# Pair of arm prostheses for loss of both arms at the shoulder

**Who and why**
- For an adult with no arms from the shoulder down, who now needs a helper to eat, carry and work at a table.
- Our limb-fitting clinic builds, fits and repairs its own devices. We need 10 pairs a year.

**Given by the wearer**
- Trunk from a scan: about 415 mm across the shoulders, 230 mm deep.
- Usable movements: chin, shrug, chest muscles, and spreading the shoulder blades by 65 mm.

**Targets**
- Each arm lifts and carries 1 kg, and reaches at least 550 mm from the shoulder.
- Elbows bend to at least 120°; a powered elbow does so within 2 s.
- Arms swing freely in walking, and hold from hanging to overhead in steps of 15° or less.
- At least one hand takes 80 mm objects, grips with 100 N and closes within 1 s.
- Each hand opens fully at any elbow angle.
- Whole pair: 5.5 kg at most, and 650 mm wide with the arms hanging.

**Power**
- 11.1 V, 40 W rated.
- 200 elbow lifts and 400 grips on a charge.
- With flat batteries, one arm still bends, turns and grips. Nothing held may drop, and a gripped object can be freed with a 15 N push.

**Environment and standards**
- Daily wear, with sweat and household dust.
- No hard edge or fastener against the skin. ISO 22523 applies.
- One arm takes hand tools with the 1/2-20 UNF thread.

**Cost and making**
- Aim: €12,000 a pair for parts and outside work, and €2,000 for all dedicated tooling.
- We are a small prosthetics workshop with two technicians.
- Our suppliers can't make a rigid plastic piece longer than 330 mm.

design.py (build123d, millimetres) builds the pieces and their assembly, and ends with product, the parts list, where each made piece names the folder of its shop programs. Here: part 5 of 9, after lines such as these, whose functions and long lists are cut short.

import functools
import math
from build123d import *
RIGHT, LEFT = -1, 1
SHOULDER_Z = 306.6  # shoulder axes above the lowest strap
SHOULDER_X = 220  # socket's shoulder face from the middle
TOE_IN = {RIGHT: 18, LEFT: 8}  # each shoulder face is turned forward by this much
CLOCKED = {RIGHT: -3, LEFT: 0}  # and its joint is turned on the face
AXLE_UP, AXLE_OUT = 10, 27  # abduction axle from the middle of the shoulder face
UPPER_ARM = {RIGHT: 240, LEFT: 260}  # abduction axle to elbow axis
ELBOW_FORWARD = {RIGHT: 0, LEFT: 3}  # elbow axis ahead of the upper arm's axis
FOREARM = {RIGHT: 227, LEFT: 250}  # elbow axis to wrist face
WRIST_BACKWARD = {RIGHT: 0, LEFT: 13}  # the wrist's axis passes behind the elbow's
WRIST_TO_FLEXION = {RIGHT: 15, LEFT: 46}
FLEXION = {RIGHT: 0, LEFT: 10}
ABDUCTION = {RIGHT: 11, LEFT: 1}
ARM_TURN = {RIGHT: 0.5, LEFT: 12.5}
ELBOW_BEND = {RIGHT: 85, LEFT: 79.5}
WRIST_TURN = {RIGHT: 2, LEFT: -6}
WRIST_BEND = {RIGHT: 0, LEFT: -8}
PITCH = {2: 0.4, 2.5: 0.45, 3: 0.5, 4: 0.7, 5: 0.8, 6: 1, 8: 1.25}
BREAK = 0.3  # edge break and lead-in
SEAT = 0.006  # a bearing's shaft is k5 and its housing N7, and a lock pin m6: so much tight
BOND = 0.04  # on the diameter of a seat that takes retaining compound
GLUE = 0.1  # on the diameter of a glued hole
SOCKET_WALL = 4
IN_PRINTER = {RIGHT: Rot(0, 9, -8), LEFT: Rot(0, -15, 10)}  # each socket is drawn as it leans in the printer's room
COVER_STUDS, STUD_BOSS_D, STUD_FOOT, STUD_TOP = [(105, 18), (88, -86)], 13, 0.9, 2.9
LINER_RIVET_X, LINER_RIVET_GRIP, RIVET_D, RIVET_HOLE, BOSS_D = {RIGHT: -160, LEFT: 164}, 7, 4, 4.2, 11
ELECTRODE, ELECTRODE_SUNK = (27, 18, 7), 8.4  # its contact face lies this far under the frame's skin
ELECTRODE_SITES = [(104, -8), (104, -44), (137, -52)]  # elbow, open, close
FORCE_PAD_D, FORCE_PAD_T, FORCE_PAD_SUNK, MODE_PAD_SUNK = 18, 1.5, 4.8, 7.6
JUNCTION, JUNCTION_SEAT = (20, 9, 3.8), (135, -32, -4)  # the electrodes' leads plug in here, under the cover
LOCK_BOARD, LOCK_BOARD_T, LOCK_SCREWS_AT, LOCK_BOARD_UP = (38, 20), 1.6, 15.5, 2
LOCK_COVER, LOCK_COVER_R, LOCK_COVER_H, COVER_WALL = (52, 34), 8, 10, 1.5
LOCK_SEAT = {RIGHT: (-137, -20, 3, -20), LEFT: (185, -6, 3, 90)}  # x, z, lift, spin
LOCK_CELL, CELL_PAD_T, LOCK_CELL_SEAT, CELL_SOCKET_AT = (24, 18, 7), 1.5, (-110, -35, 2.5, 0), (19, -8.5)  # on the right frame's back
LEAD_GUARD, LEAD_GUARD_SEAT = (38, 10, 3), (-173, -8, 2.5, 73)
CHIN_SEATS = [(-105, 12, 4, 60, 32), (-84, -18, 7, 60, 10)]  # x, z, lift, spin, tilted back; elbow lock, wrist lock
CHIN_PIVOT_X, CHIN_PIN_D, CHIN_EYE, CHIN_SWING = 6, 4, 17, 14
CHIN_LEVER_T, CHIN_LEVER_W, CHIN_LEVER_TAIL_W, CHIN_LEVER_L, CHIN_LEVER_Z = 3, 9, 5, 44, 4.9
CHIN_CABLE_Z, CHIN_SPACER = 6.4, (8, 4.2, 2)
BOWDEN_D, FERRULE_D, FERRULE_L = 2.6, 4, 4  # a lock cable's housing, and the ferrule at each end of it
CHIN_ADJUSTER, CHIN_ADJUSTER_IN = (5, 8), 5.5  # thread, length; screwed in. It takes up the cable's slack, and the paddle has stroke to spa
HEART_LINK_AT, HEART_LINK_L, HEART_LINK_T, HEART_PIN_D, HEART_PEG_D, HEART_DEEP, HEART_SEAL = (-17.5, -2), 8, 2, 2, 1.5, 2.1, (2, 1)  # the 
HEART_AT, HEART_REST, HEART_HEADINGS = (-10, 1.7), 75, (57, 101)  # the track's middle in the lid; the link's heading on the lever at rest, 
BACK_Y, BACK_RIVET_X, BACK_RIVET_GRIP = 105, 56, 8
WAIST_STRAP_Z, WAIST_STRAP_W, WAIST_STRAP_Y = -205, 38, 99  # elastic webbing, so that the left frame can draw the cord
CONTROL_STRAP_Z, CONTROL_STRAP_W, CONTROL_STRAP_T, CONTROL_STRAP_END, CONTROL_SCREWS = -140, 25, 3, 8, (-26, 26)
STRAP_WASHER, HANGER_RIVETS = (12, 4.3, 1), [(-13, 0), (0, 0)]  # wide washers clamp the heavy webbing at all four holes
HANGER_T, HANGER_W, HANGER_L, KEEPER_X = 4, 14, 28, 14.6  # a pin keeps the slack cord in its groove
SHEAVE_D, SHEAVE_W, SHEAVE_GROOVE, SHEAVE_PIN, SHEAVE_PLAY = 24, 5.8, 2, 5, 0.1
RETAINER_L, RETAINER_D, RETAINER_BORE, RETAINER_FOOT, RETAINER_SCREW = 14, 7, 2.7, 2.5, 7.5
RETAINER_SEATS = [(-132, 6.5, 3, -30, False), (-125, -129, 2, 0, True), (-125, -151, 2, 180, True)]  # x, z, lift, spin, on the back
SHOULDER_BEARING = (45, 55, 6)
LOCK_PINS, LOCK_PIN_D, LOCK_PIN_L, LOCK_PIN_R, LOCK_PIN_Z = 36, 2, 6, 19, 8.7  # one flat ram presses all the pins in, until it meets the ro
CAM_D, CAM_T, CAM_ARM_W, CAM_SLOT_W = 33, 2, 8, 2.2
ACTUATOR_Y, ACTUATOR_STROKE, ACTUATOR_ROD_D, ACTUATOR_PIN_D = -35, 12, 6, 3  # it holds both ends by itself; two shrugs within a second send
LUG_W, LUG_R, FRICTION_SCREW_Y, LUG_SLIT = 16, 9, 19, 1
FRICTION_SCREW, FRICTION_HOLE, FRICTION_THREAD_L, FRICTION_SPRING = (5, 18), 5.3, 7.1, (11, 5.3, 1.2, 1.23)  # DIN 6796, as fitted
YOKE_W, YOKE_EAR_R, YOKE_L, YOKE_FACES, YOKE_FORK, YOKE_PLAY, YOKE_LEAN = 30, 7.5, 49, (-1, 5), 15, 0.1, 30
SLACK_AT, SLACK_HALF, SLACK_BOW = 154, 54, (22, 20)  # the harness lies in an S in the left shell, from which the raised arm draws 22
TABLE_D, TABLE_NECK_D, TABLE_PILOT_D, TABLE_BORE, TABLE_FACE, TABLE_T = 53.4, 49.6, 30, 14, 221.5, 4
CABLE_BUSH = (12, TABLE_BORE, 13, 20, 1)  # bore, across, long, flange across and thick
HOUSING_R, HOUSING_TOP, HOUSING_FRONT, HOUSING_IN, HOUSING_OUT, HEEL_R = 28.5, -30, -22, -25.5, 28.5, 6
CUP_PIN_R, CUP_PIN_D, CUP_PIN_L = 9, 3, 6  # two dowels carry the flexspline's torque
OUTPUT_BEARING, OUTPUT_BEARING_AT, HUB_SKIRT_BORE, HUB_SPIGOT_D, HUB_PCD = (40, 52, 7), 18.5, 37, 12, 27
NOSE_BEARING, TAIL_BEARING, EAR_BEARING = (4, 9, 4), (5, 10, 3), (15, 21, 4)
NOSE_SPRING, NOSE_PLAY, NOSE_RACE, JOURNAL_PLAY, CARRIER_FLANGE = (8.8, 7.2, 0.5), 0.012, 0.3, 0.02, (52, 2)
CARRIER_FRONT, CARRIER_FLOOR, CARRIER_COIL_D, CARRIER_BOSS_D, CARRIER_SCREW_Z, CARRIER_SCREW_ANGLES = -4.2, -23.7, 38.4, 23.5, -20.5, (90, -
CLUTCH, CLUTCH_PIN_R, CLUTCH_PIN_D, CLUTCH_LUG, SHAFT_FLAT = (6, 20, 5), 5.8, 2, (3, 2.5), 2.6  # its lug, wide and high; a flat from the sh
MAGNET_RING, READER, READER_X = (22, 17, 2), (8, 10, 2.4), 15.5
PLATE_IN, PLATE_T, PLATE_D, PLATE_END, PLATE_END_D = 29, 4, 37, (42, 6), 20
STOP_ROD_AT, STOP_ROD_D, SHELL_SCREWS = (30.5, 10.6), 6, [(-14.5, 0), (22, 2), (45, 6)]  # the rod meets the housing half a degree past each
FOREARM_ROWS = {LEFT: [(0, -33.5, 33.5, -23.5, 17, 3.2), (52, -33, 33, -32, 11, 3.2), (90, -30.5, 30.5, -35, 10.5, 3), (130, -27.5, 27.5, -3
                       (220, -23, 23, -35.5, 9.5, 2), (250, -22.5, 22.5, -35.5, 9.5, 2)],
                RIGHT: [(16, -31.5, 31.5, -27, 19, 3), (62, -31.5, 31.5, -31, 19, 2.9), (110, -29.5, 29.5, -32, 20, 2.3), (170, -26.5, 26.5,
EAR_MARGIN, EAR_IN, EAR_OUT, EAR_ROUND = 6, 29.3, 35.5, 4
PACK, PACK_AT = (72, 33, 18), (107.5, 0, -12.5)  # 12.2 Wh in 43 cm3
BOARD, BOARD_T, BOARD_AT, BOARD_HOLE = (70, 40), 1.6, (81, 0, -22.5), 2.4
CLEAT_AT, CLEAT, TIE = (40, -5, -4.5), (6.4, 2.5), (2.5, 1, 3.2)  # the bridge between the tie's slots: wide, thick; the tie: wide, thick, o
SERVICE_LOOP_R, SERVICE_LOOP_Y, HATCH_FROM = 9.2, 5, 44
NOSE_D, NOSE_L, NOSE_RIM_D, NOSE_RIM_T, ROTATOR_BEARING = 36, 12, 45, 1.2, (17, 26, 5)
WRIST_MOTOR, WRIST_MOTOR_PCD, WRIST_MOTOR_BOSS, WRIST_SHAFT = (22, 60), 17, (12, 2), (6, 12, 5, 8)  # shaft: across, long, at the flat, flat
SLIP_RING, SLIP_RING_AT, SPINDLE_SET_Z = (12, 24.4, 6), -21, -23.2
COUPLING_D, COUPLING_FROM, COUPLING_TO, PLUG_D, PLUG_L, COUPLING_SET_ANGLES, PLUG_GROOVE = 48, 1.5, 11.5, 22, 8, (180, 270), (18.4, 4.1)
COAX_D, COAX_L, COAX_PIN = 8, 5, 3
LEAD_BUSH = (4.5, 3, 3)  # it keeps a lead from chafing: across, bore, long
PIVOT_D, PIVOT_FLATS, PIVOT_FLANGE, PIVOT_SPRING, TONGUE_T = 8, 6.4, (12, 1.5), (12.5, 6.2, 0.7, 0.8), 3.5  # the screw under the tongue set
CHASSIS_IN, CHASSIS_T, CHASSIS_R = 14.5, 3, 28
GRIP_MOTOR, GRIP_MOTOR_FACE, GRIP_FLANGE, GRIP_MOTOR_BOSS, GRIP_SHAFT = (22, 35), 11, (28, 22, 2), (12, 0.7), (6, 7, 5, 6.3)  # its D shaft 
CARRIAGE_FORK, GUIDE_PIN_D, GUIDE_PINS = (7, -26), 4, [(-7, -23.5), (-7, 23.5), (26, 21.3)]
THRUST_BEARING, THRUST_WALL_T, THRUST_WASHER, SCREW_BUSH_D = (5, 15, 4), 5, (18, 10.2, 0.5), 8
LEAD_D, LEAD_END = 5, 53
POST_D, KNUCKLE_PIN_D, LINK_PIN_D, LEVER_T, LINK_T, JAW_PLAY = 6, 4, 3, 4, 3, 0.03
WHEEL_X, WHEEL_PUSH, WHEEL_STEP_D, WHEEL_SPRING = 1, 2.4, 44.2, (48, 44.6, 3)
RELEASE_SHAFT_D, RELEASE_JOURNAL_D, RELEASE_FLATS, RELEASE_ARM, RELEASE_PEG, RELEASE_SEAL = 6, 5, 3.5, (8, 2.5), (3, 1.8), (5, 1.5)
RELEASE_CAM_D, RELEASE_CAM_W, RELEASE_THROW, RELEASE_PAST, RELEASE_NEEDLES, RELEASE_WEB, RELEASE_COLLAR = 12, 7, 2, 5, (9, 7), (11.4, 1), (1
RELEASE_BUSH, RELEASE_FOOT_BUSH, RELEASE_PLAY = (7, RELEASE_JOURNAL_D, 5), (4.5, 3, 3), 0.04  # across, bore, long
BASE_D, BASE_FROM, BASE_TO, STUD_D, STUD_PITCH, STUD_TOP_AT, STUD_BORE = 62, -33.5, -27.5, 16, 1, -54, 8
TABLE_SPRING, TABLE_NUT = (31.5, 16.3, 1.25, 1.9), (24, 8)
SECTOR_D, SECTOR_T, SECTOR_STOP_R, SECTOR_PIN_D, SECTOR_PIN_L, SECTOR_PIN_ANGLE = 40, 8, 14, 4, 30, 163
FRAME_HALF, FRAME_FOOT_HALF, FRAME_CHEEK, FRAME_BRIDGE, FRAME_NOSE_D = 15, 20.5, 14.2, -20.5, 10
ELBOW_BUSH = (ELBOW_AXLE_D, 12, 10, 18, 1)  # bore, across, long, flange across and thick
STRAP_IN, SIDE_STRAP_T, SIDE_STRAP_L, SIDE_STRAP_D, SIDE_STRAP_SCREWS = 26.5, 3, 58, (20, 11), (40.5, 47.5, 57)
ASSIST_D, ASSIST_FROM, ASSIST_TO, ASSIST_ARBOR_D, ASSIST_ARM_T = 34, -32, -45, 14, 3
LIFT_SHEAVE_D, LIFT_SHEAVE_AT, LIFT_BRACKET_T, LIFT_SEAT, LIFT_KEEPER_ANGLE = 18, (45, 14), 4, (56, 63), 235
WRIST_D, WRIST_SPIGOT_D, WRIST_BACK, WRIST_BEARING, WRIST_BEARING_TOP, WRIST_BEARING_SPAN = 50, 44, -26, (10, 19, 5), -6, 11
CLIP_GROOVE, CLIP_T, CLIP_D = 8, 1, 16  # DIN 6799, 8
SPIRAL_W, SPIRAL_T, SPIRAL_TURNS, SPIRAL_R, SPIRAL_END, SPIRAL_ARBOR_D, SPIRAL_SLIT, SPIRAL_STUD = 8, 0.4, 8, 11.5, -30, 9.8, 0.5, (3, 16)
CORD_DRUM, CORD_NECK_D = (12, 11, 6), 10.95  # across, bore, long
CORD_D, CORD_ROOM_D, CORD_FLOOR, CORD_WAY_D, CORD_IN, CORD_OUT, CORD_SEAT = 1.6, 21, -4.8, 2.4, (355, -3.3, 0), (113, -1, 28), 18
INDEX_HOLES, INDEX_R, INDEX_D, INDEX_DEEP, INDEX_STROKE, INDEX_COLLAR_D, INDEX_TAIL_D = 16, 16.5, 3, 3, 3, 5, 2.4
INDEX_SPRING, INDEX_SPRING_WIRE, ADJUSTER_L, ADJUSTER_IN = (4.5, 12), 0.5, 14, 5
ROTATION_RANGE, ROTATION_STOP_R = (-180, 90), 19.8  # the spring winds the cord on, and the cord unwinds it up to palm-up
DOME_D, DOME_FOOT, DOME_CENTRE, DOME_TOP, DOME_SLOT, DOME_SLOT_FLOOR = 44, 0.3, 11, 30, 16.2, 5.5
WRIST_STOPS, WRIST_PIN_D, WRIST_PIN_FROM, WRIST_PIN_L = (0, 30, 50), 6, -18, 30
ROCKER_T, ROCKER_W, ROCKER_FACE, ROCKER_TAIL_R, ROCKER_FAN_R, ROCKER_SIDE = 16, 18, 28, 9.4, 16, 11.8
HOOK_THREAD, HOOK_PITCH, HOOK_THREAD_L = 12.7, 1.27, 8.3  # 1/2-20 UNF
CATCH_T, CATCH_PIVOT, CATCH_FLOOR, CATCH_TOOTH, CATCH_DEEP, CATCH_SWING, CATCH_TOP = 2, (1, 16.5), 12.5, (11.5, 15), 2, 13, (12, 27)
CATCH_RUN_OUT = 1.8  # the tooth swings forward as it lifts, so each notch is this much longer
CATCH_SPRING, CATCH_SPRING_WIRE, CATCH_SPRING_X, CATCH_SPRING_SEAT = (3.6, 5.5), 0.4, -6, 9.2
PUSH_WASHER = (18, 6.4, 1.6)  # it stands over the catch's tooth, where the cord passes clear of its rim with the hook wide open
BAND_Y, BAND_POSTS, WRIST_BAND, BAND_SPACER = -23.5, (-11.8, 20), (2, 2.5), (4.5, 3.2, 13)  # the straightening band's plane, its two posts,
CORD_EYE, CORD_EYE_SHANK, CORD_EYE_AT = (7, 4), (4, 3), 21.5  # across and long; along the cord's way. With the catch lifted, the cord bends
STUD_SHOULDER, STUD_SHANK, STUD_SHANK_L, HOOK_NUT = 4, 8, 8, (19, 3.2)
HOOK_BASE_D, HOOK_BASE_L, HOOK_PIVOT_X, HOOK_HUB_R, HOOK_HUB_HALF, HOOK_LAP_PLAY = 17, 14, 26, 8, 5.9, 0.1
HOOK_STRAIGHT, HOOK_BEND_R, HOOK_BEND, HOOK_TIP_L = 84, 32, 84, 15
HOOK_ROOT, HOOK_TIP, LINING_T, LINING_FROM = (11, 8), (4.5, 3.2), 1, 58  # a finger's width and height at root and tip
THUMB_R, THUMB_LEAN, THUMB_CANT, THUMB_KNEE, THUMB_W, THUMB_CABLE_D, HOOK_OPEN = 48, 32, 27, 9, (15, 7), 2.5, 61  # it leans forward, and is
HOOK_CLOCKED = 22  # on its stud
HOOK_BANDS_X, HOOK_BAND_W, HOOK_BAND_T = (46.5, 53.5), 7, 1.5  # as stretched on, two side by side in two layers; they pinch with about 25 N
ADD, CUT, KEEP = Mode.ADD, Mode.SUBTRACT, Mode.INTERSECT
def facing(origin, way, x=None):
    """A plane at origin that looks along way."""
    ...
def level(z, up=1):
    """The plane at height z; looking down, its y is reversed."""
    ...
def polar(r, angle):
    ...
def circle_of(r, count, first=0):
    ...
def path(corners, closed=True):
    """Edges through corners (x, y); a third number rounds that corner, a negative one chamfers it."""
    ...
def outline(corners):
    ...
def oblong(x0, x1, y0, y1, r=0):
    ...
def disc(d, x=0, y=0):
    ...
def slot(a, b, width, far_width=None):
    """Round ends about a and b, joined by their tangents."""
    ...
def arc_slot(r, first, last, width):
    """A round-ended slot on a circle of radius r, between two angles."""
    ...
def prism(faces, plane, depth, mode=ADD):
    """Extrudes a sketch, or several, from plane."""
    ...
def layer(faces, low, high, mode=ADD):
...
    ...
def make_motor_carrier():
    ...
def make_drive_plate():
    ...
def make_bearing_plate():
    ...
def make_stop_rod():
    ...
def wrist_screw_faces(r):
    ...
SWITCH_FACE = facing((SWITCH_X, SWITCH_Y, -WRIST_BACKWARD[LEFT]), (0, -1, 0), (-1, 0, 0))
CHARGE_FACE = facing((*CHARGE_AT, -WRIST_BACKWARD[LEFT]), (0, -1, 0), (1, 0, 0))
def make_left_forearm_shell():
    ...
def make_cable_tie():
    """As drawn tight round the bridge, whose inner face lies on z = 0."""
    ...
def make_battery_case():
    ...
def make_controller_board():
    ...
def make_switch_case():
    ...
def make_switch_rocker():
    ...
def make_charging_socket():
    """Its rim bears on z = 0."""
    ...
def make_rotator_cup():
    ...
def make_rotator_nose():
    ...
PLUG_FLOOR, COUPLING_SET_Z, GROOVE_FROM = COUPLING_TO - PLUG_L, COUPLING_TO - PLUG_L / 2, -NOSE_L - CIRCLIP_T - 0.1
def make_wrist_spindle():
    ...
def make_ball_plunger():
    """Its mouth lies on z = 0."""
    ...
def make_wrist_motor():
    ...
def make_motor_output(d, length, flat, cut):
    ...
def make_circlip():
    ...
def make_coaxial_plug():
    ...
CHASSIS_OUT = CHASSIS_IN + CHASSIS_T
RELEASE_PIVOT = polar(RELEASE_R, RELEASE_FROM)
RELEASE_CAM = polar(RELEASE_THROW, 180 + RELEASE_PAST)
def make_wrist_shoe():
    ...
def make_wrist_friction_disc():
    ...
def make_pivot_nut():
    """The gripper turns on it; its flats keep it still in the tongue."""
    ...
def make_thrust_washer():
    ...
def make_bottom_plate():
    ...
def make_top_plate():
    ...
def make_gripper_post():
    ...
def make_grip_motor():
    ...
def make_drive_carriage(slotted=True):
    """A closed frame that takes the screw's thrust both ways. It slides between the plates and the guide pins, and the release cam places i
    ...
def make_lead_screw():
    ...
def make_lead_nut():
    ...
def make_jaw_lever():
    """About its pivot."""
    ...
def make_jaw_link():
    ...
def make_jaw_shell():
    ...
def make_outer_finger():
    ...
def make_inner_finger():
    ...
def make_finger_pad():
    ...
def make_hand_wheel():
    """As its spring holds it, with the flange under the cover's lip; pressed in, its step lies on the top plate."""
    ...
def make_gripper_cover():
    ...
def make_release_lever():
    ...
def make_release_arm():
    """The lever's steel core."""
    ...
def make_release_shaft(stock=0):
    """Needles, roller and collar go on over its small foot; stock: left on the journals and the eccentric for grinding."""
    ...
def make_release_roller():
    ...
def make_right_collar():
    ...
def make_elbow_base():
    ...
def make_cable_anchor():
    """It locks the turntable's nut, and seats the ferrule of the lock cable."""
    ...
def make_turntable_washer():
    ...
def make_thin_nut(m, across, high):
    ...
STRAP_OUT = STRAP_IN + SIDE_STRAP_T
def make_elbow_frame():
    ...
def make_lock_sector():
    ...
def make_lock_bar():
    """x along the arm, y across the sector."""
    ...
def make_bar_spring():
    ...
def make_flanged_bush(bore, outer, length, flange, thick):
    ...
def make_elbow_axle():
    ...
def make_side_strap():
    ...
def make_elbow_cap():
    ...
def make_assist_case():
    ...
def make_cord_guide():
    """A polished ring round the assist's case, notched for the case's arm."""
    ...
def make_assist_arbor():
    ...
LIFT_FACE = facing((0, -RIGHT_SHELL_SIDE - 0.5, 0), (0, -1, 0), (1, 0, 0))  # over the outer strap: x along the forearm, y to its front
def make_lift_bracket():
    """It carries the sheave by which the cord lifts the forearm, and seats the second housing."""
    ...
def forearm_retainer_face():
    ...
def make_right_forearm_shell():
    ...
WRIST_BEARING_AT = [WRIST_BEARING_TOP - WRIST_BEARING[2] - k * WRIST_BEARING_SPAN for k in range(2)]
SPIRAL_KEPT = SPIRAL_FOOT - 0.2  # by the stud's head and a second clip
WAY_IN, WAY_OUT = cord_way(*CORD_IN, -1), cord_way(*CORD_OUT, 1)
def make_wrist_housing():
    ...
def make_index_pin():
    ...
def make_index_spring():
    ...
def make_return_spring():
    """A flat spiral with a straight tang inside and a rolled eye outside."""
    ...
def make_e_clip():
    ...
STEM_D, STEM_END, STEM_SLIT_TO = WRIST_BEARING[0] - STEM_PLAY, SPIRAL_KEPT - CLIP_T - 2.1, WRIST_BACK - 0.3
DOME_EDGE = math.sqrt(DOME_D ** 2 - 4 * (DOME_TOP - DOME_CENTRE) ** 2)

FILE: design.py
DOME_PROFILE = [(0, STEM_END), (SPIRAL_ARBOR_D, STEM_END, -0.5), (SPIRAL_ARBOR_D, STEM_END + 2), (CLIP_GROOVE, STEM_END + 2), (CLIP_GROOVE, SPIRAL_KEPT), (SPIRAL_ARBOR_D, SPIRAL_KEPT),
                *((d, WRIST_BEARING_AT[1] - CLIP_T - 0.1) for d in (SPIRAL_ARBOR_D, CLIP_GROOVE)), (CLIP_GROOVE, WRIST_BEARING_AT[1]), (STEM_D, WRIST_BEARING_AT[1], -0.2),
                (STEM_D, WRIST_BEARING_TOP), (CORD_NECK_D, WRIST_BEARING_TOP), (CORD_NECK_D, DOME_FOOT), (DOME_D, DOME_FOOT, -BREAK),
                (DOME_D, DOME_CENTRE + DOME_D / 2 * math.tan(math.acos(DOME_EDGE / DOME_D) / 2), DOME_D / 2 - 0.01), (DOME_EDGE, DOME_TOP), (0, DOME_TOP)]
FLEXION_PLANE = facing((0, 0, WRIST_TO_FLEXION[RIGHT]), (0, 1, 0), (0, 0, 1))  # the hook's frame, in the dome's
CATCH_PLANE = Plane(FLEXION_PLANE.location * Rot(90, 0, 0))
BAND_POST_FACE = radial_face(DOME_D / 2, 180, WRIST_TO_FLEXION[RIGHT] + BAND_POSTS[0])
CORD_EYE_FACE = WAY_OUT.offset(CORD_EYE_AT)


def make_wrist_dome():
    with BuildPart() as dome:
        turned(DOME_PROFILE)
        layer(centred(2 * DOME_D, DOME_SLOT), DOME_SLOT_FLOOR, DOME_TOP, CUT)
        drilled(level(DOME_FOOT, -1), circle_of(INDEX_R, INDEX_HOLES), INDEX_D + 0.1, INDEX_DEEP, blind=True)
        layer(arc_slot(ROTATION_STOP_R, 180 - ROTATION_RANGE[1], 180 - ROTATION_RANGE[0], 2.1), DOME_FOOT, DOME_FOOT + 1.2, CUT)
        layer(centred(2 * SPIRAL_ARBOR_D, SPIRAL_SLIT), STEM_END, STEM_SLIT_TO, CUT)
        drilled(facing((0, -DOME_D / 2, WRIST_TO_FLEXION[RIGHT]), (0, -1, 0)), [(0, 0)], WRIST_PIN_D, DOME_D / 2 + WRIST_PIN_FROM + WRIST_PIN_L + 0.2)
        width = CATCH_T + 0.2
        prism(slot((CATCH_SPRING_X, 0), (30, 0), width), FLEXION_PLANE.offset(CATCH_FLOOR + 0.8), 20, CUT)
        prism(slot((CATCH_TOOTH[0] - 1.5, 0), (30, 0), width), FLEXION_PLANE, 30, CUT)
        prism(disc(CATCH_SPRING[0] + 0.4, CATCH_SPRING_X, 0), FLEXION_PLANE.offset(CATCH_SPRING_SEAT), 20, CUT)
        drilled(CATCH_PLANE.offset(DOME_D / 2), [CATCH_PIVOT], 2, DOME_D)
        drilled(BAND_POST_FACE, [(0, 0)], 2, 3, blind=True)
        prism(disc(CORD_WAY_D), WAY_OUT, CORD_EYE_AT, CUT)
        drilled(CORD_EYE_FACE, [(0, 0)], CORD_EYE_SHANK[0] + GLUE, CORD_EYE_SHANK[1], blind=True)
        prism(disc(CORD_EYE[0] + 0.2), CORD_EYE_FACE, 2 * CORD_EYE[1], CUT)
    return dome.part


def rocker_outline():
    """Two facets of its tail stop on the floor of the dome's slot."""
    half, last, r = ROCKER_W / 2, WRIST_STOPS[-1], ROCKER_TAIL_R
    tail = [Vector(-r, -5.5), Vector(-r, r * math.tan(math.radians(last / 2))), Vector(-r, 5.5).rotate(Axis.Z, -last)]
    return outline([(tail[0].X, tail[0].Y, 0.5), (0, -half - 1, 3), (*polar(ROCKER_FAN_R + 1, -last - 10), 2), (ROCKER_SIDE + 0.4, -ROCKER_SIDE, 8), (ROCKER_FACE - 3.5, -ROCKER_SIDE, 4), (ROCKER_FACE, -half, 1), (ROCKER_FACE, half, 1),
                    (4, half, 6), (tail[2].X, tail[2].Y, 0.5), (tail[1].X, tail[1].Y, 9)])


ROCKER_POST_FACE = facing((BAND_POSTS[1], -ROCKER_SIDE, 0), (0, -1, 0), (1, 0, 0))


def make_wrist_rocker():
    with BuildPart() as rocker:
        layer(rocker_outline(), -ROCKER_T / 2, ROCKER_T / 2)
        drilled(level(ROCKER_T / 2), [(0, 0)], WRIST_PIN_D + 0.1, ROCKER_T)
        layer([slot(polar(CATCH_TOOTH[0] - 0.6, -a), polar(CATCH_TOOTH[1] + CATCH_RUN_OUT, -a), CATCH_T + 0.1) for a in WRIST_STOPS], ROCKER_T / 2 - CATCH_DEEP, ROCKER_T / 2, CUT)
        core, floor = 11.5, HOOK_THREAD_L + 3.7
        holes(Plane.YZ.offset(ROCKER_FACE), [(0, 0)], [(HOOK_THREAD, 0), (HOOK_THREAD, HOOK_THREAD_L + 1.2), (core, HOOK_THREAD_L + 1.2), (core, floor)])
        drilled(ROCKER_POST_FACE, [(0, 0)], 3, 7)
    return rocker.part


def make_wrist_catch():
    """x forward, y up."""
    (px, py), (tx, ty), (near, far), tip, seat_y = CATCH_PIVOT, CATCH_TOP, CATCH_TOOTH, ROCKER_T / 2 - CATCH_DEEP, CATCH_SPRING_SEAT + CATCH_SPRING[1]
    with BuildPart() as catch:
        layer(outline([(CATCH_SPRING_X - 0.6, seat_y), (px - 3.5, seat_y), (px - 1, py - 2.7, 2), (near - 1, py - 2.4, 1), (near, tip), (far, tip), (tx + 3, ty, 0.5), (tx + 0.85, ty),
                       (tx + 0.85, ty - 3), (tx - 0.85, ty - 3), (tx - 0.85, ty), (tx - 3, ty, 0.5), (tx - 3, py + 3, 4), (CATCH_SPRING_X - 0.6, py + 3, 2)]), -CATCH_T / 2, CATCH_T / 2)
        drilled(level(CATCH_T / 2), [CATCH_PIVOT], 2.1, CATCH_T)
    return catch.part


def make_catch_spring():
    return make_ring(CATCH_SPRING[0], CATCH_SPRING[0] - 2 * CATCH_SPRING_WIRE, CATCH_SPRING[1])


def make_cord_eye():
    """A flanged eyelet with a trumpet mouth."""
    (head, high), (shank, length) = CORD_EYE, CORD_EYE_SHANK
    with BuildPart() as eye:
        turned([(CORD_WAY_D, -length), (shank, -length, -BREAK), (shank, 0), (head, 0), (head, high, 0.4), (CORD_WAY_D, high, 1.8)])
    return eye.part


def make_wrist_band():
    ends = [(x, 0) for x in BAND_POSTS]
    with BuildPart() as band:
        layer(slot(*ends, 2 + 2 * WRIST_BAND[0], BAND_SPACER[0] + 2 * WRIST_BAND[0]) - slot(*ends, 2, BAND_SPACER[0]), -WRIST_BAND[1] / 2, WRIST_BAND[1] / 2)
    return band.part


# ======================================================================== split hook
HOOK_STUD_PROFILE = [(0, -HOOK_THREAD_L), (HOOK_THREAD, -HOOK_THREAD_L, -0.9), (HOOK_THREAD, STUD_SHOULDER, -BREAK),
                     (STUD_SHANK - 2, STUD_SHOULDER), (STUD_SHANK - 2, STUD_SHOULDER + 2), (STUD_SHANK, STUD_SHOULDER + 2), (STUD_SHANK, STUD_SHOULDER + STUD_SHANK_L, -0.9), (0, STUD_SHOULDER + STUD_SHANK_L)]


def make_hook_stud():
    with BuildPart() as stud:
        turned(HOOK_STUD_PROFILE)
    return stud.part


def finger_stations(start, count=14):
    """(place, heading, width, height) along a finger, from x = start to the tip."""
    corner = Vector(HOOK_STRAIGHT + HOOK_BEND_R * math.tan(math.radians(HOOK_BEND / 2)), 0)
    tip = corner + Vector(*polar(corner.X - HOOK_STRAIGHT + HOOK_TIP_L, HOOK_BEND))
    line = Wire(path([(HOOK_PIVOT_X, 0), (corner.X, 0, HOOK_BEND_R), (tip.X, tip.Y)], closed=False))
    first = (start - HOOK_PIVOT_X) / line.length
    return [(line.position_at(t), line.tangent_at(t), *(a + (b - a) * t * t for a, b in zip(HOOK_ROOT, HOOK_TIP))) for t in (first + (1 - first) * k / count for k in range(count + 1))]


def finger_body(up):
    """One finger, which lies above (1) or below (-1) its lining."""
    wires = []
    for at, heading, width, high in finger_stations(HOOK_PIVOT_X + 2):
        across = Vector(0, 0, 1).cross(heading)
        points = [at + across * (u * width / 2) + Vector(0, 0, up * (LINING_T + v * high)) for u, v in (full_round(22.5 * i, 2.4) for i in range(9))]
        wires.append(Wire([Edge.make_spline(points, parameters=list(range(9))), Edge.make_line(points[-1], points[0])]))
    return Solid.make_loft(wires)


def hub_section(r):
    """Round, with upright sides across the mould's parting."""
    return slot((HOOK_PIVOT_X, -LINING_T), (HOOK_PIVOT_X, LINING_T), 2 * r - 2 * LINING_T)


def fixed_finger_casting():
    with BuildPart() as finger:
        add(finger_body(-1))
        prism(slot((0, -LINING_T), (0, LINING_T), HOOK_BASE_D - 1), Plane.YZ, HOOK_BASE_L)
        prism([hub_section(HOOK_HUB_R), outline([(HOOK_BASE_L - 1, -6.5), (HOOK_PIVOT_X, -6.5), (HOOK_PIVOT_X, 4), (HOOK_BASE_L - 1, 6.5)])], Plane.XZ.offset(-HOOK_HUB_HALF), 2 * HOOK_HUB_HALF)
    return finger.part


def make_fixed_finger():
    with BuildPart() as finger:
        add(fixed_finger_casting())
        prism([disc(2 * HOOK_HUB_R + 1, HOOK_PIVOT_X, 0), oblong(HOOK_BASE_L + 1, HOOK_PIVOT_X, -2, 12, 2.1)], Plane.XZ.offset(HOOK_LAP_PLAY / 2), -10, CUT)
        drilled(Plane.XZ.offset(HOOK_HUB_HALF), [(HOOK_PIVOT_X, 0)], 4, HOOK_HUB_HALF)
        core = STUD_SHANK - PITCH[STUD_SHANK]
        holes(facing((0, 0, 0), (-1, 0, 0)), [(0, 0)], [(STUD_SHANK, 0), (STUD_SHANK, STUD_SHANK_L + 1.2), (core, STUD_SHANK_L + 1.2), (core, STUD_SHANK_L + 3.3), (0, STUD_SHANK_L + 5.3)])
    return finger.part


THUMB_TIP = Vector(HOOK_PIVOT_X, 0) + Vector(*polar(THUMB_R, 90 - THUMB_LEAN))


def thumb_face(y, z):
    """(y, z) of a face of the thumb that starts at y."""
    return y + max(0, z - THUMB_KNEE) * math.tan(math.radians(THUMB_CANT)), z


THUMB_EYE = facing((THUMB_TIP.X, *thumb_face((HOOK_HUB_HALF + HOOK_LAP_PLAY) / 2, THUMB_TIP.Y)), (0, *polar(1, -THUMB_CANT)), (1, 0, 0))


def moving_finger_casting():
    heights = (LINING_T, THUMB_KNEE, THUMB_R)
    with BuildPart() as thumb:
        prism(slot((HOOK_PIVOT_X, 0), THUMB_TIP, *THUMB_W), Plane.XZ, -THUMB_R)
        prism(outline([thumb_face(HOOK_LAP_PLAY, z) for z in heights] + [thumb_face(HOOK_HUB_HALF, z) for z in heights[::-1]]), Plane.YZ, 2 * THUMB_R, KEEP)
    with BuildPart() as finger:
        add(finger_body(1))
        prism(hub_section(HOOK_HUB_R), Plane.XZ.offset(-HOOK_HUB_HALF), 2 * HOOK_HUB_HALF)
        add(thumb.part)
    return finger.part


def make_moving_finger():
    with BuildPart() as finger:
        add(moving_finger_casting())
        prism(disc(2 * HOOK_HUB_R + 1, HOOK_PIVOT_X, 0), Plane.XZ.offset(-HOOK_LAP_PLAY / 2), 10, CUT)
        drilled(Plane.XZ.offset(0), [(HOOK_PIVOT_X, 0)], 5.1, HOOK_HUB_HALF + 1)
        drilled(THUMB_EYE.offset(HOOK_HUB_HALF), [(0, 0)], THUMB_CABLE_D, 2 * HOOK_HUB_HALF)
    return finger.part


def make_hook_lining():
    rows = [(at, Vector(0, 0, 1).cross(heading) * (width / 2 - 0.3)) for at, heading, width, _ in finger_stations(LINING_FROM)]
    left, right = [at + side for at, side in rows], [at - side for at, side in rows]
    with BuildPart() as lining:
        layer(Face(Wire([Edge.make_spline(right), Edge.make_line(right[-1], left[-1]), Edge.make_spline(left[::-1]), Edge.make_line(left[0], right[0])])), 0, LINING_T)
    return lining.part


def make_hook_band(layers_under):
    def ring(out):
        return Face(Wire([Edge.make_spline([Vector(u * (HOOK_ROOT[0] / 2 + out), math.copysign(LINING_T, v) * (abs(v) > 0.01) + v * (HOOK_ROOT[1] + out)) for u, v in (full_round(22.5 * i, 2.4) for i in range(16))], periodic=True)]))
    with BuildPart() as band:
        prism(ring((layers_under + 1) * HOOK_BAND_T - 0.2) - ring(layers_under * HOOK_BAND_T - 0.2), Plane.YZ.offset(-HOOK_BAND_W / 2), HOOK_BAND_W)
    return band.part


# ======================================================================== places
def shoulder_frame(side):
    """On the socket's shoulder face: z out of it, y up."""
    return Pos(side * SHOULDER_X, 0, SHOULDER_Z) * Rot(0, 0, -side * TOE_IN[side]) * placed(facing((0, 0, 0), (side, 0, 0), (0, side, 0))) * Rot(0, 0, -side * CLOCKED[side])


# Limb frames: x runs down the limb, z is its front.
SIDES = (RIGHT, LEFT)
SHOULDER = {s: shoulder_frame(s) for s in SIDES}
ROTOR = {s: SHOULDER[s] * Rot(0, 0, -s * FLEXION[s]) for s in SIDES}
AXLE = {s: ROTOR[s] * Pos(0, AXLE_UP, AXLE_OUT) * Rot(-ABDUCTION[s], 0, 0) for s in SIDES}
ARM = {s: AXLE[s] * placed(facing((0, 0, 0), (-s, 0, 0), (0, -1, 0))) for s in SIDES}
TURNTABLE = {s: ARM[s] * Rot(ARM_TURN[s], 0, 0) for s in SIDES}
ELBOW = {s: TURNTABLE[s] * Pos(UPPER_ARM[s], 0, ELBOW_FORWARD[s]) for s in SIDES}
FORE = {s: ELBOW[s] * Rot(0, -ELBOW_BEND[s], 0) for s in SIDES}
WRIST = {s: FORE[s] * Pos(FOREARM[s], 0, -WRIST_BACKWARD[s]) for s in SIDES}
SPINDLE = {s: WRIST[s] * Rot(WRIST_TURN[s], 0, 0) for s in SIDES}
HAND = {s: SPINDLE[s] * Pos(WRIST_TO_FLEXION[s], 0, 0) * Rot(0, 0, WRIST_BEND[s]) for s in SIDES}
CHEST = Pos(0, 0, SHOULDER_Z)

CHIN = [CHEST * chin_seat(k) for k in range(len(CHIN_SEATS))]
CHIN_LEVER = [at * Pos(CHIN_PIVOT_X, 0, CHIN_LEVER_Z) for at in CHIN]
HEART_LINK = CHIN_LEVER[0] * Pos(*HEART_LINK_AT, CHIN_LEVER_T + 0.05) * Rot(0, 0, HEART_REST)
LOCK_POD = {s: CHEST * seat(*LOCK_SEAT[s]) for s in SIDES}
CELL_POD = CHEST * seat(*LOCK_CELL_SEAT, back=True)
TAB = {s: CHEST * tab_seat(s) for s in SIDES}
RETAINER = [CHEST * seat(*row) for row in RETAINER_SEATS]
JUNCTION_AT = CHEST * seat(*JUNCTION_SEAT)
STUDS = [CHEST * seat(*xz) for xz in COVER_STUDS]
ELECTRODES = [CHEST * seat(*xz, -ELECTRODE_SUNK) for xz in ELECTRODE_SITES]
FORCE_PADS = {s: [CHEST * at for at in force_pad_seats(s)] for s in SIDES}
LINER_RIVET = {s: CHEST * top_seat(LINER_RIVET_X[s]) * Pos(0, 0, 0.6) for s in SIDES}
WAIST = CHEST * on_back(0, WAIST_STRAP_Y, WAIST_STRAP_Z)
HARNESS = CHEST * on_back(0, BACK_Y, CONTROL_STRAP_Z)
HARNESS_STUDS = [CHEST * at for at in harness_studs()]
HANGER = HARNESS * Pos(-CONTROL_STRAP_END, 0, CONTROL_STRAP_T)
SHEAVE = HANGER * Pos(HANGER_L, 0, HANGER_T)

FORWARD = {RIGHT: Rot(0, 0, 0), LEFT: Rot(0, 180, 0)}  # flat pieces that point forward are turned over on the left
ACTUATOR = {s: SHOULDER[s] * Pos(0, 0, ACTUATOR_Z) * FORWARD[s] for s in SIDES}
PULLER = {s: ACTUATOR[s] * Pos(0, ACTUATOR_Y, 0) for s in SIDES}
CAM_RING = {s: SHOULDER[s] * Pos(0, 0, CAM_Z + CAM_T / 2) * FORWARD[s] * Rot(0, 0, CAM_SWING / 2) for s in SIDES}
PLUNGER = {s: [SHOULDER[s] * Rot(0, 0, a if s == RIGHT else 180 - a) * Pos(0, 0, PLUNGER_Z) for a in PLUNGER_ANGLES] for s in SIDES}
YOKE = {s: AXLE[s] * Rot(-YOKE_LEAN, 0, 0) for s in SIDES}
FRICTION_SEAT = {s: ROTOR[s] * Pos(0, FRICTION_SCREW_Y, LUG_EAR_TOP + FRICTION_SPRING[3]) for s in SIDES}  # where the two washers' rims meet

def cam_loop(side, k):
    """Plunger k's drive pin in its slot of the cam ring."""
    locked, free = (Vector(*p) for p in cam_slot(PLUNGER_ANGLES[k]))
    name = "right" if side == RIGHT else "left"
    return {"type": "slot", "between": [f"{name} cam ring", f"{name} plunger {k + 1}"], "at": point(CAM_RING[side], *locked), "axis": way(CAM_RING[side], 0, 0, 1),
            "along": way(CAM_RING[side], *(free - locked).normalized())}


def from_inside(side):
    return [way(SHOULDER[side], 0, 0, -18), [-side * 25, -10, -15], [-side * 220, 0, -60]]


def from_pose(limits, pose):
    return [limit - pose for limit in limits]


DRIVE = {s: ELBOW[s] * TO_Y for s in SIDES}
OUTPUT = {s: FORE[s] * TO_Y for s in SIDES}
BANDS = [TURNTABLE[LEFT] * TO_X * Pos(0, 0, TABLE_FACE) * Rot(0, 0, a) for a in (90, 270)]
CARRIER_SCREWS = [DRIVE[LEFT] * placed(radial_face(HOUSING_R, a, CARRIER_SCREW_Z)) for a in CARRIER_SCREW_ANGLES]
WAVE_SET_SCREWS = [DRIVE[LEFT] * placed(radial_face(SHAFT_FLAT + 4, a, WAVE_SET_Z)) for a in WAVE_SET_ANGLES]
EAR_SCREWS = [OUTPUT[LEFT] * Pos(x, y, s * EAR_OUT) * Rot(90 - 90 * s, 0, 0) for s in SIDES for x, y in SHELL_SCREWS]
CONTROLLER = FORE[LEFT] * Pos(*BOARD_AT)
SWITCH = FORE[LEFT] * placed(SWITCH_FACE)
CHARGE_SOCKETS = [CELL_POD * Pos(*CELL_SOCKET_AT, LOCK_COVER_H), FORE[LEFT] * placed(CHARGE_FACE)]

ROTATOR = {s: WRIST[s] * TO_X for s in SIDES}
COUPLING = {s: SPINDLE[s] * TO_X for s in SIDES}
WRIST_SCREWS = [FORE[LEFT] * placed(at) for at in wrist_screw_faces(FOREARM_ROWS[LEFT][-1][2])]
COUPLING_SCREWS = [COUPLING[LEFT] * placed(radial_face(PLUG_GROOVE[0] / 2 + 0.1 + 12, a, COUPLING_SET_Z)) for a in COUPLING_SET_ANGLES]
SHOE = SPINDLE[LEFT] * Pos(WRIST_TO_FLEXION[LEFT], 0, 0)
GRIPPER = HAND[LEFT]
LEAD = GRIPPER * TO_X
JAW = {1: GRIPPER, -1: GRIPPER * UPSIDE_DOWN}  # the second jaw is the first one turned over
RELEASE = GRIPPER * Pos(*RELEASE_PIVOT, 0)
ROLLER, WHEEL = RELEASE * Pos(*RELEASE_CAM, 0), GRIPPER * Pos(WHEEL_X, 0, 0)

TABLE = ELBOW[RIGHT] * TO_X
COLLAR = ARM[RIGHT] * Pos(UPPER_ARM[RIGHT], 0, 0) * TO_X
BUSHES = [DRIVE[RIGHT] * Rot(90 - 90 * s, 0, 0) * Pos(0, 0, FRAME_CHEEK) for s in SIDES]
SIDE_STRAPS = [OUTPUT[RIGHT] * Rot(90 - 90 * s, 0, 0) * Pos(0, 0, STRAP_IN) for s in SIDES]
AXLE_ENDS = [OUTPUT[RIGHT] * Pos(0, 0, ASSIST_TO) * UPSIDE_DOWN, OUTPUT[RIGHT] * Pos(0, 0, STRAP_OUT)]
CROSS_PIN = OUTPUT[RIGHT] * placed(radial_face(-SECTOR_PIN_L / 2, SECTOR_PIN_ANGLE, 0))
LIFT, FOREARM_RETAINER = FORE[RIGHT] * placed(LIFT_FACE), FORE[RIGHT] * placed(forearm_retainer_face())
LIFT_SHEAVE = LIFT * Pos(*LIFT_SHEAVE_AT, LIFT_BRACKET_T)

DOME = COUPLING[RIGHT]
ROCKER = HAND[RIGHT]
CATCH, EYE = ROCKER * Rot(90, 0, 0), DOME * placed(CORD_EYE_FACE)
HOOK = ROCKER * Pos(ROCKER_FACE + STUD_SHOULDER, 0, 0) * Rot(HOOK_CLOCKED, 0, 0)


def in_sleeve():
    """The harness's way from the left shoulder's bore into the arm's shell."""
    return [via("frame", SHOULDER[LEFT], (0, 0, -2), (0.2, -0.1, 1)), via("frame", SHOULDER[LEFT], (0, -3, 15), (0, -0.2, 1)), via("left upper arm", AXLE[LEFT], (0, -21, -2.6), (0, -1, 0.35)),
            via("left upper arm", ARM[LEFT], (50, 9, 0), (1, 0, 0)), via("left upper arm", ARM[LEFT], (100, 7, 0), (1, 0, 0))]


def in_upper_arm():
    """The harness's slack for the shoulder, from the sleeve down to the turntable."""
    middle, (along, out) = ARM[LEFT] * Pos(SLACK_AT, 2, 0), SLACK_BOW
    return [via("left upper arm", middle, at, heading) for at, heading in (((-along, 0, out), (1, 0, 0)), ((0, 0, 0), (0.5, 0, -1)), ((along, 0, -out), (1, 0, 0)), ((SLACK_HALF, 0, 0), (1, 0, 0)))]


def in_groove(side, name, d, aside=0):
    """A lead's way along the floor of its groove."""
    ((_, deep), stations), middle, vias = lead_grooves(side)[name], trunk_middle(side), []
    for a, b in zip(stations, stations[1:]):
        across, count = (a - middle).cross(b - middle).normalized(), max(1, round((b - a).length / 14))
        for k in range(count):
            out = (a + (b - a) * ((k + 0.5) / count) - middle).normalized()
            hit, normal = skin(side, tuple(middle + across * aside + out * 400), tuple(-out))
            vias.append(via("frame", CHEST, hit - out * ((SOCKET_WALL - deep + d / 2 + 0.05) / normal.dot(out)), across.cross(normal)))
    return vias


def service_loop(lane, x):
    """A lead's way round the powered elbow's axis at radius lane, through its rolling loop at x of the forearm, to the tie."""
    tied = CLEAT_AT[2] - TIE[2] / 2
    return [via("left elbow housing", DRIVE[LEFT], (0, lane, CABLE_GAP), (1, 0, 0)), via("left forearm", OUTPUT[LEFT], (0, lane, CABLE_GAP), (1, 0, 0)),
            via("left forearm", OUTPUT[LEFT], (x - 15, lane + 0.5, CABLE_GAP), (1, 0.1, 0)), via("left forearm", FORE[LEFT], (x, -12, tied - 2 * SERVICE_LOOP_R), (0, 1, 0)),
            *(via("left forearm", FORE[LEFT] * Pos(x, SERVICE_LOOP_Y, tied - SERVICE_LOOP_R) * Rot(a, 0, 0), (0, 0, -SERVICE_LOOP_R), (0, 1, 0)) for a in (0, 90, 180)),
            via("left forearm", FORE[LEFT], (x, CLEAT_AT[1] - TIE[0], tied), (0, -1, 0))]


RETAINED, SEATED = (0, 0, RETAINER_D / 2), RETAINER_L / 2 - FERRULE_L
SHEAVE_R = SHEAVE_D / 2 - SHEAVE_GROOVE + 0.8
CABLE_GAP = (HOUSING_IN - PLATE_IN) / 2
LOCK_PLUG_Z = LOCK_BOARD_UP + LOCK_BOARD_T


def in_turn(*moves):
    pose, steps = {joint: 0 for move, _ in moves for joint in move}, []
    for move, seconds in moves:
        pose = {**pose, **move}
        steps.append({"move": pose, "seconds": seconds})
    return steps


def copies(name, first, last):
    return [f"{name}-{k}" for k in range(first, last + 1)]


if __name__ == "__main__":
    right_socket = make_right_socket()
    left_socket = make_left_socket()
    right_rib_band = make_right_rib_band()
    left_rib_band = make_left_rib_band()
    right_liner = make_right_liner()
    left_liner = make_left_liner()
    right_cushion = make_cushion(RIGHT)
    right_edging = make_liner_edging(RIGHT)
    left_edging = make_liner_edging(LEFT)
    left_cushion = make_cushion(LEFT)
    electrode_cover = make_electrode_cover()
    lock_board = make_lock_board()
    left_lock_cover = make_left_lock_cover()
    right_lock_cover = make_right_lock_cover()
    cell_cover = make_cell_cover()
    lead_guard = make_lead_guard()
    chin_body = make_chin_body()
    chin_lid = make_chin_lid()
    chin_lever = make_chin_lever()
    chin_paddle = make_chin_paddle()
    alternator_body = make_alternator_body()
    alternator_lid = make_alternator_lid()
    alternator_lever = make_alternator_lever()
    alternator_link = make_alternator_link()
    o_ring_2x1 = make_o_ring(*HEART_SEAL)
    dowel_1_5x4 = make_dowel(HEART_PEG_D, 4)
    dowel_2x5 = make_dowel(HEART_PIN_D, 5)
    dowel_4x12 = make_dowel(4, 12)
    charging_socket = make_charging_socket()
    strap_washer = make_ring(*STRAP_WASHER)
    chest_strap = make_chest_strap()
    cross_strap = make_cross_strap()
    waist_strap = make_waist_strap()
    control_strap = make_control_strap()
    strap_tab = make_strap_tab()
    strap_loop = make_strap_loop()
    pulley_hanger = make_pulley_hanger()
    pulley_sheave = make_sheave(SHEAVE_D)
    cable_retainer = make_cable_retainer()
    electrode = make_electrode()
    force_pad = make_ring(FORCE_PAD_D, 0, FORCE_PAD_T)
    lock_cell = make_block(*LOCK_CELL, 2)
    lead_junction = make_block(*JUNCTION, 1)
    insert_m4x4 = make_insert(4)
    insert_m3x4 = make_insert(3)
    chin_spacer = make_ring(*CHIN_SPACER)
    chin_adjuster = make_adjuster(*CHIN_ADJUSTER)
    cell_pad = make_block(*LOCK_CELL[:2], CELL_PAD_T, 2)
    pulley_screw = make_shoulder_screw(SHEAVE_PIN, SHEAVE_W + 2 * SHEAVE_PLAY, 4, HANGER_T)
    rivet_4x7 = make_rivet(RIVET_D, 7)
    rivet_4x8 = make_rivet(RIVET_D, 8)
    button_screw_m4x6 = make_button_screw(4, 6)
    tapping_screw_2_2x13 = make_tapping_screw(2.2, 13)
    button_screw_m3x6 = make_button_screw(3, 6)
    dowel_4x10 = make_dowel(4, 10)
    tapping_screw_2_9x9_5 = make_tapping_screw(2.9, 9.5)
    tapping_screw_2_9x19 = make_tapping_screw(2.9, 19)
    mounting_ring = make_mounting_ring()
    back_plate = make_back_plate()
    shoulder_stator = make_shoulder_stator()
    shoulder_cap = make_shoulder_cap()
    shoulder_rotor = make_shoulder_rotor()
    lock_plunger = make_lock_plunger()
    cam_ring = make_cam_ring()
    friction_bush = make_friction_bush()
    shoulder_yoke = make_shoulder_yoke()
    shoulder_axle = make_shoulder_axle()
    arm_plate = make_arm_plate()
    right_arm_shell = make_right_arm_shell()
    left_arm_shell = make_left_arm_shell()
    lock_actuator_case = make_lock_actuator_case()
    lock_actuator_rod = make_lock_actuator_rod()
    lock_puller = make_lock_puller()
    puller_spring = make_puller_spring()
    spring_barrel = make_spring_barrel()
    lock_pin = make_dowel(LOCK_PIN_D + SEAT, LOCK_PIN_L)
    shoulder_bearing_inner_ring = make_inner_ring(*SHOULDER_BEARING)
    shoulder_bearing_outer_ring = make_outer_ring(*SHOULDER_BEARING)
    hardened_pin_3x8 = make_dowel(3, 8)
    hardened_pin_3x6 = make_dowel(CUP_PIN_D, CUP_PIN_L)
    dowel_2x8 = make_dowel(2, 8)
    dowel_3x10 = make_dowel(3, 10)
    cap_screw_m3x18 = make_cap_screw(3, 18)
    countersunk_screw_m4x16 = make_countersunk_screw(4, 16)
    button_screw_m3x10 = make_button_screw(3, 10)
    cap_screw_m5x18 = make_cap_screw(*FRICTION_SCREW)
    friction_spring = make_disc_spring(*FRICTION_SPRING)
    rivet_4x10 = make_rivet(RIVET_D, 10)
    rivet_4x12 = make_rivet(RIVET_D, 12)
    dowel_2x10 = make_dowel(2, 10)
    left_collar = make_left_collar()
    elbow_flange = make_elbow_flange()
    clamp_band = make_clamp_band()
    elbow_housing = make_elbow_housing()
    output_hub = make_output_hub()
    cup_washer = make_cup_washer()
    motor_shaft = make_motor_shaft()
    rotor_sleeve = make_rotor_sleeve()
    motor_carrier = make_motor_carrier()
    drive_plate = make_drive_plate()
    bearing_plate = make_bearing_plate()
    stop_rod = make_stop_rod()
    left_forearm_shell = make_left_forearm_shell()
    battery_case = make_battery_case()
    controller_board = make_controller_board()
    circular_spline = make_circular_spline()
    flexspline = make_flexspline()
    wave_generator = make_wave_generator()
    motor_stator = make_motor_stator()
    motor_rotor = make_motor_rotor()
    clutch_ring = make_clutch_ring()
    clutch_hub = make_clutch_hub()
    magnet_ring = make_ring(*MAGNET_RING)
    angle_sensor = make_block(*READER, 1)
    battery_pack = make_block(*PACK, 2)
    switch_case = make_switch_case()
    switch_rocker = make_switch_rocker()
    cable_bush = make_flanged_bush(*CABLE_BUSH)
    lead_bush = make_ring(*LEAD_BUSH, 0.2)
    cable_tie = make_cable_tie()
    output_bearing_inner_ring = make_inner_ring(*OUTPUT_BEARING)
    output_bearing_outer_ring = make_outer_ring(*OUTPUT_BEARING)
    nose_spring = make_ring(*NOSE_SPRING)
    nose_bearing_inner_ring = make_inner_ring(*NOSE_BEARING, NOSE_RACE)
    nose_bearing_outer_ring = make_outer_ring(*NOSE_BEARING, NOSE_RACE)
    tail_bearing_inner_ring = make_inner_ring(*TAIL_BEARING)
    tail_bearing_outer_ring = make_outer_ring(*TAIL_BEARING)
    ear_bearing_inner_ring = make_inner_ring(*EAR_BEARING)
    ear_bearing_outer_ring = make_outer_ring(*EAR_BEARING)
    cap_screw_m3x8 = make_cap_screw(3, 8)
    cap_screw_m3x12 = make_cap_screw(3, 12)
    set_screw_m3x4 = make_set_screw(3, 4)
    countersunk_screw_m3x8 = make_countersunk_screw(3, 8)
    countersunk_screw_m3x10 = make_countersunk_screw(3, 10)
    countersunk_screw_m4x14 = make_countersunk_screw(4, 14)
    hardened_pin_4x10 = make_dowel(4, 10)
    countersunk_screw_m3x6 = make_countersunk_screw(3, 6)
    tapping_screw_2_2x6_5 = make_tapping_screw(2.2, 6.5)
    button_screw_m3x8 = make_button_screw(3, 8)
    rotator_cup = make_rotator_cup()
    rotator_nose = make_rotator_nose()
    wrist_spindle = make_wrist_spindle()
    wrist_shoe = make_wrist_shoe()
    wrist_friction_disc = make_wrist_friction_disc()
    pivot_nut = make_pivot_nut()
    thrust_washer = make_thrust_washer()
    bottom_plate = make_bottom_plate()
    top_plate = make_top_plate()
    gripper_post = make_gripper_post()
    drive_carriage = make_drive_carriage()
    lead_screw = make_lead_screw()
    lead_nut = make_lead_nut()
    jaw_lever = make_jaw_lever()
    jaw_link = make_jaw_link()
    jaw_shell = make_jaw_shell()
    inner_finger = make_inner_finger()
    outer_finger = make_outer_finger()
    hand_wheel = make_hand_wheel()
    gripper_cover = make_gripper_cover()
    release_lever = make_release_lever()
    finger_pad = make_finger_pad()
    wrist_motor = make_wrist_motor()
    wrist_motor_shaft = make_motor_output(*WRIST_SHAFT)
    grip_motor = make_grip_motor()
    grip_motor_shaft = make_motor_output(*GRIP_SHAFT)
    slip_ring_rotor = make_ring(SLIP_RING[0] + 5, SLIP_RING[0], SLIP_RING[2])
    slip_ring_brushes = make_ring(SLIP_RING[1], SLIP_RING[0] + 5.2, SLIP_RING[2])
    circlip = make_circlip()
    coaxial_socket = make_ring(COAX_D, COAX_PIN, COAX_L)
    coaxial_plug = make_coaxial_plug()
    wrist_spring = make_disc_spring(*PIVOT_SPRING)
    thrust_race = make_ring(THRUST_BEARING[1] - 0.2, THRUST_BEARING[0] + 0.05, 1)
    thrust_cage = make_ring(THRUST_BEARING[1], THRUST_BEARING[0] + 0.2, THRUST_BEARING[2] - 1)
    link_spacer = make_ring(POST_D + 2, POST_D + 0.2, CHASSIS_IN - LINK_T / 2 - 0.1)
    release_shaft = make_release_shaft()
    release_roller = make_release_roller()
    release_needles = make_ring(*RELEASE_NEEDLES, RELEASE_CAM_W)
    release_collar = make_ring(RELEASE_COLLAR[0], RELEASE_NEEDLES[1] + BOND, RELEASE_COLLAR[1])
    release_bush = make_ring(*RELEASE_BUSH, 0.2)
    release_foot_bush = make_ring(*RELEASE_FOOT_BUSH, 0.2)
    wheel_spring = make_ring(*WHEEL_SPRING)
    release_arm = make_release_arm()
    o_ring_5x1_5 = make_o_ring(*RELEASE_SEAL)
    screw_bush = make_ring(SCREW_BUSH_D, LEAD_D + 0.05, THRUST_WALL_T, 0.2)
    hardened_pin_4x35 = make_dowel(GUIDE_PIN_D, 2 * CHASSIS_OUT)
    ball_plunger = make_ball_plunger()
    rotator_bearing_inner_ring = make_inner_ring(*ROTATOR_BEARING)
    rotator_bearing_outer_ring = make_outer_ring(*ROTATOR_BEARING)
    cap_screw_m2_5x6 = make_cap_screw(2.5, 6)
    set_screw_m4x4 = make_set_screw(4, 4)
    hardened_pin_3x14 = make_dowel(3, 14)
    hardened_pin_4x20 = make_dowel(4, 20)
    hardened_pin_3x22 = make_dowel(3, 22)
    button_screw_m4x8 = make_button_screw(4, 8)
    set_screw_m4x12 = make_set_screw(4, 12)
    right_collar = make_right_collar()
    cable_anchor = make_cable_anchor()
    elbow_base = make_elbow_base()
    turntable_washer = make_turntable_washer()
    elbow_frame = make_elbow_frame()
    lock_sector = make_lock_sector()
    lock_bar = make_lock_bar()
    bar_spring = make_bar_spring()
    elbow_axle = make_elbow_axle()
    side_strap = make_side_strap()
    elbow_cap = make_elbow_cap()
    right_forearm_shell = make_right_forearm_shell()
    lift_bracket = make_lift_bracket()
    lift_sheave = make_sheave(LIFT_SHEAVE_D)
    turntable_spring = make_disc_spring(*TABLE_SPRING)
    turntable_nut = make_thin_nut(STUD_D, *TABLE_NUT)
    elbow_bush = make_flanged_bush(*ELBOW_BUSH)
    assist_case = make_assist_case()
    cord_guide = make_cord_guide()
    assist_arbor = make_assist_arbor()
    axle_washer = make_ring(12, 4.3, 1)
    hardened_pin_4x28 = make_dowel(4, 28)
    countersunk_screw_m4x12 = make_countersunk_screw(4, 12)
    hardened_pin_4x30 = make_dowel(4, 30)
    countersunk_screw_m3x5 = make_countersunk_screw(3, 5)
    cap_screw_m3x10 = make_cap_screw(3, 10)
    wrist_housing = make_wrist_housing()
    wrist_dome = make_wrist_dome()
    cord_drum = make_ring(*CORD_DRUM)
    index_pin = make_index_pin()
    index_spring = make_index_spring()
    wrist_rocker = make_wrist_rocker()
    wrist_catch = make_wrist_catch()
    catch_spring = make_catch_spring()
    hook_stud = make_hook_stud()
    fixed_finger = make_fixed_finger()
    moving_finger = make_moving_finger()
    hook_lining = make_hook_lining()
    adjuster = make_adjuster(6, ADJUSTER_L)
    return_spring = make_return_spring()
    e_clip = make_e_clip()
    push_washer = make_ring(*PUSH_WASHER)
    wrist_band = make_wrist_band()
    hook_band = make_hook_band(0)
    outer_hook_band = make_hook_band(1)
    band_spacer = make_ring(*BAND_SPACER)
    cord_eye = make_cord_eye()
    hook_screw = make_shoulder_screw(5, HOOK_HUB_HALF + HOOK_LAP_PLAY, 4, 5)
    wrist_bearing_inner_ring = make_inner_ring(*WRIST_BEARING)
    wrist_bearing_outer_ring = make_outer_ring(*WRIST_BEARING)
    dowel_6x30 = make_dowel(6, 30)
    dowel_2x20 = make_dowel(2, 20)
    drive_stud = make_drive_stud(2, 6)
    spring_stud = make_drive_stud(*SPIRAL_STUD)
    hook_nut = make_thin_nut(HOOK_THREAD, *HOOK_NUT)
    button_screw_m3x16 = make_button_screw(3, 16)

    assembly = Compound(children=[
        # Sockets
        CHEST * IN_PRINTER[LEFT].inverse() * left_socket,  # Left socket-1
        CHEST * left_rib_band,  # Left rib band-1
        *[at * insert_m4x4 for at in [stud * Pos(0, 0, STUD_FOOT) for stud in STUDS]],  # Insert M4x4
        *[at * insert_m4x4 for at in HARNESS_STUDS],  # Insert M4x4
        CHEST * left_liner,  # Left liner-1
        CHEST * left_edging,  # Left edging-1
        *[at * force_pad for at in FORCE_PADS[LEFT]],  # Force pad
        LINER_RIVET[LEFT] * rivet_4x7,  # Rivet 4x7-1
        CHEST * left_cushion,  # Left cushion-1
        *[at * electrode for at in ELECTRODES],  # Electrode
        JUNCTION_AT * lead_junction,  # Lead junction-1
        CHEST * electrode_cover,  # Electrode cover-1
        *[at * button_screw_m4x6 for at in [stud * Pos(0, 0, STUD_TOP) for stud in STUDS]],  # Button screw M4x6
        LOCK_POD[LEFT] * Pos(0, 0, LOCK_BOARD_UP) * lock_board,  # Lock board-1
        LOCK_POD[LEFT] * left_lock_cover,  # Left lock cover-1
        *[LOCK_POD[LEFT] * Pos(x, y, LOCK_COVER_H - 1) * tapping_screw_2_2x13 for x, y in LOCK_SCREWS],  # Tapping screw 2.2x13
        CHEST * IN_PRINTER[RIGHT].inverse() * right_socket,  # Right socket-1
        CHEST * right_rib_band,  # Right rib band-1
        CHEST * right_liner,  # Right liner-1
        CHEST * right_edging,  # Right edging-1
        FORCE_PADS[RIGHT][0] * force_pad,  # Force pad-3
        LINER_RIVET[RIGHT] * rivet_4x7,  # Rivet 4x7-2
        CHEST * right_cushion,  # Right cushion-1

        LOCK_POD[RIGHT] * Pos(0, 0, LOCK_BOARD_UP) * lock_board,  # Lock board-2
        LOCK_POD[RIGHT] * right_lock_cover,  # Right lock cover-1
        *[LOCK_POD[RIGHT] * Pos(x, y, LOCK_COVER_H - 1) * tapping_screw_2_2x13 for x, y in LOCK_SCREWS],  # Tapping screw 2.2x13
        CELL_POD * cell_pad,  # Cell pad-1
        CELL_POD * Pos(0, 0, CELL_PAD_T) * lock_cell,  # Lock cell-1
        CELL_POD * cell_cover,  # Cell cover-1
        CHARGE_SOCKETS[0] * charging_socket,  # Charging socket-1
        *[CELL_POD * Pos(x, y, LOCK_COVER_H - 1) * tapping_screw_2_2x13 for x, y in LOCK_SCREWS],  # Tapping screw 2.2x13
        CHEST * seat(*LEAD_GUARD_SEAT) * lead_guard,  # Lead guard-1
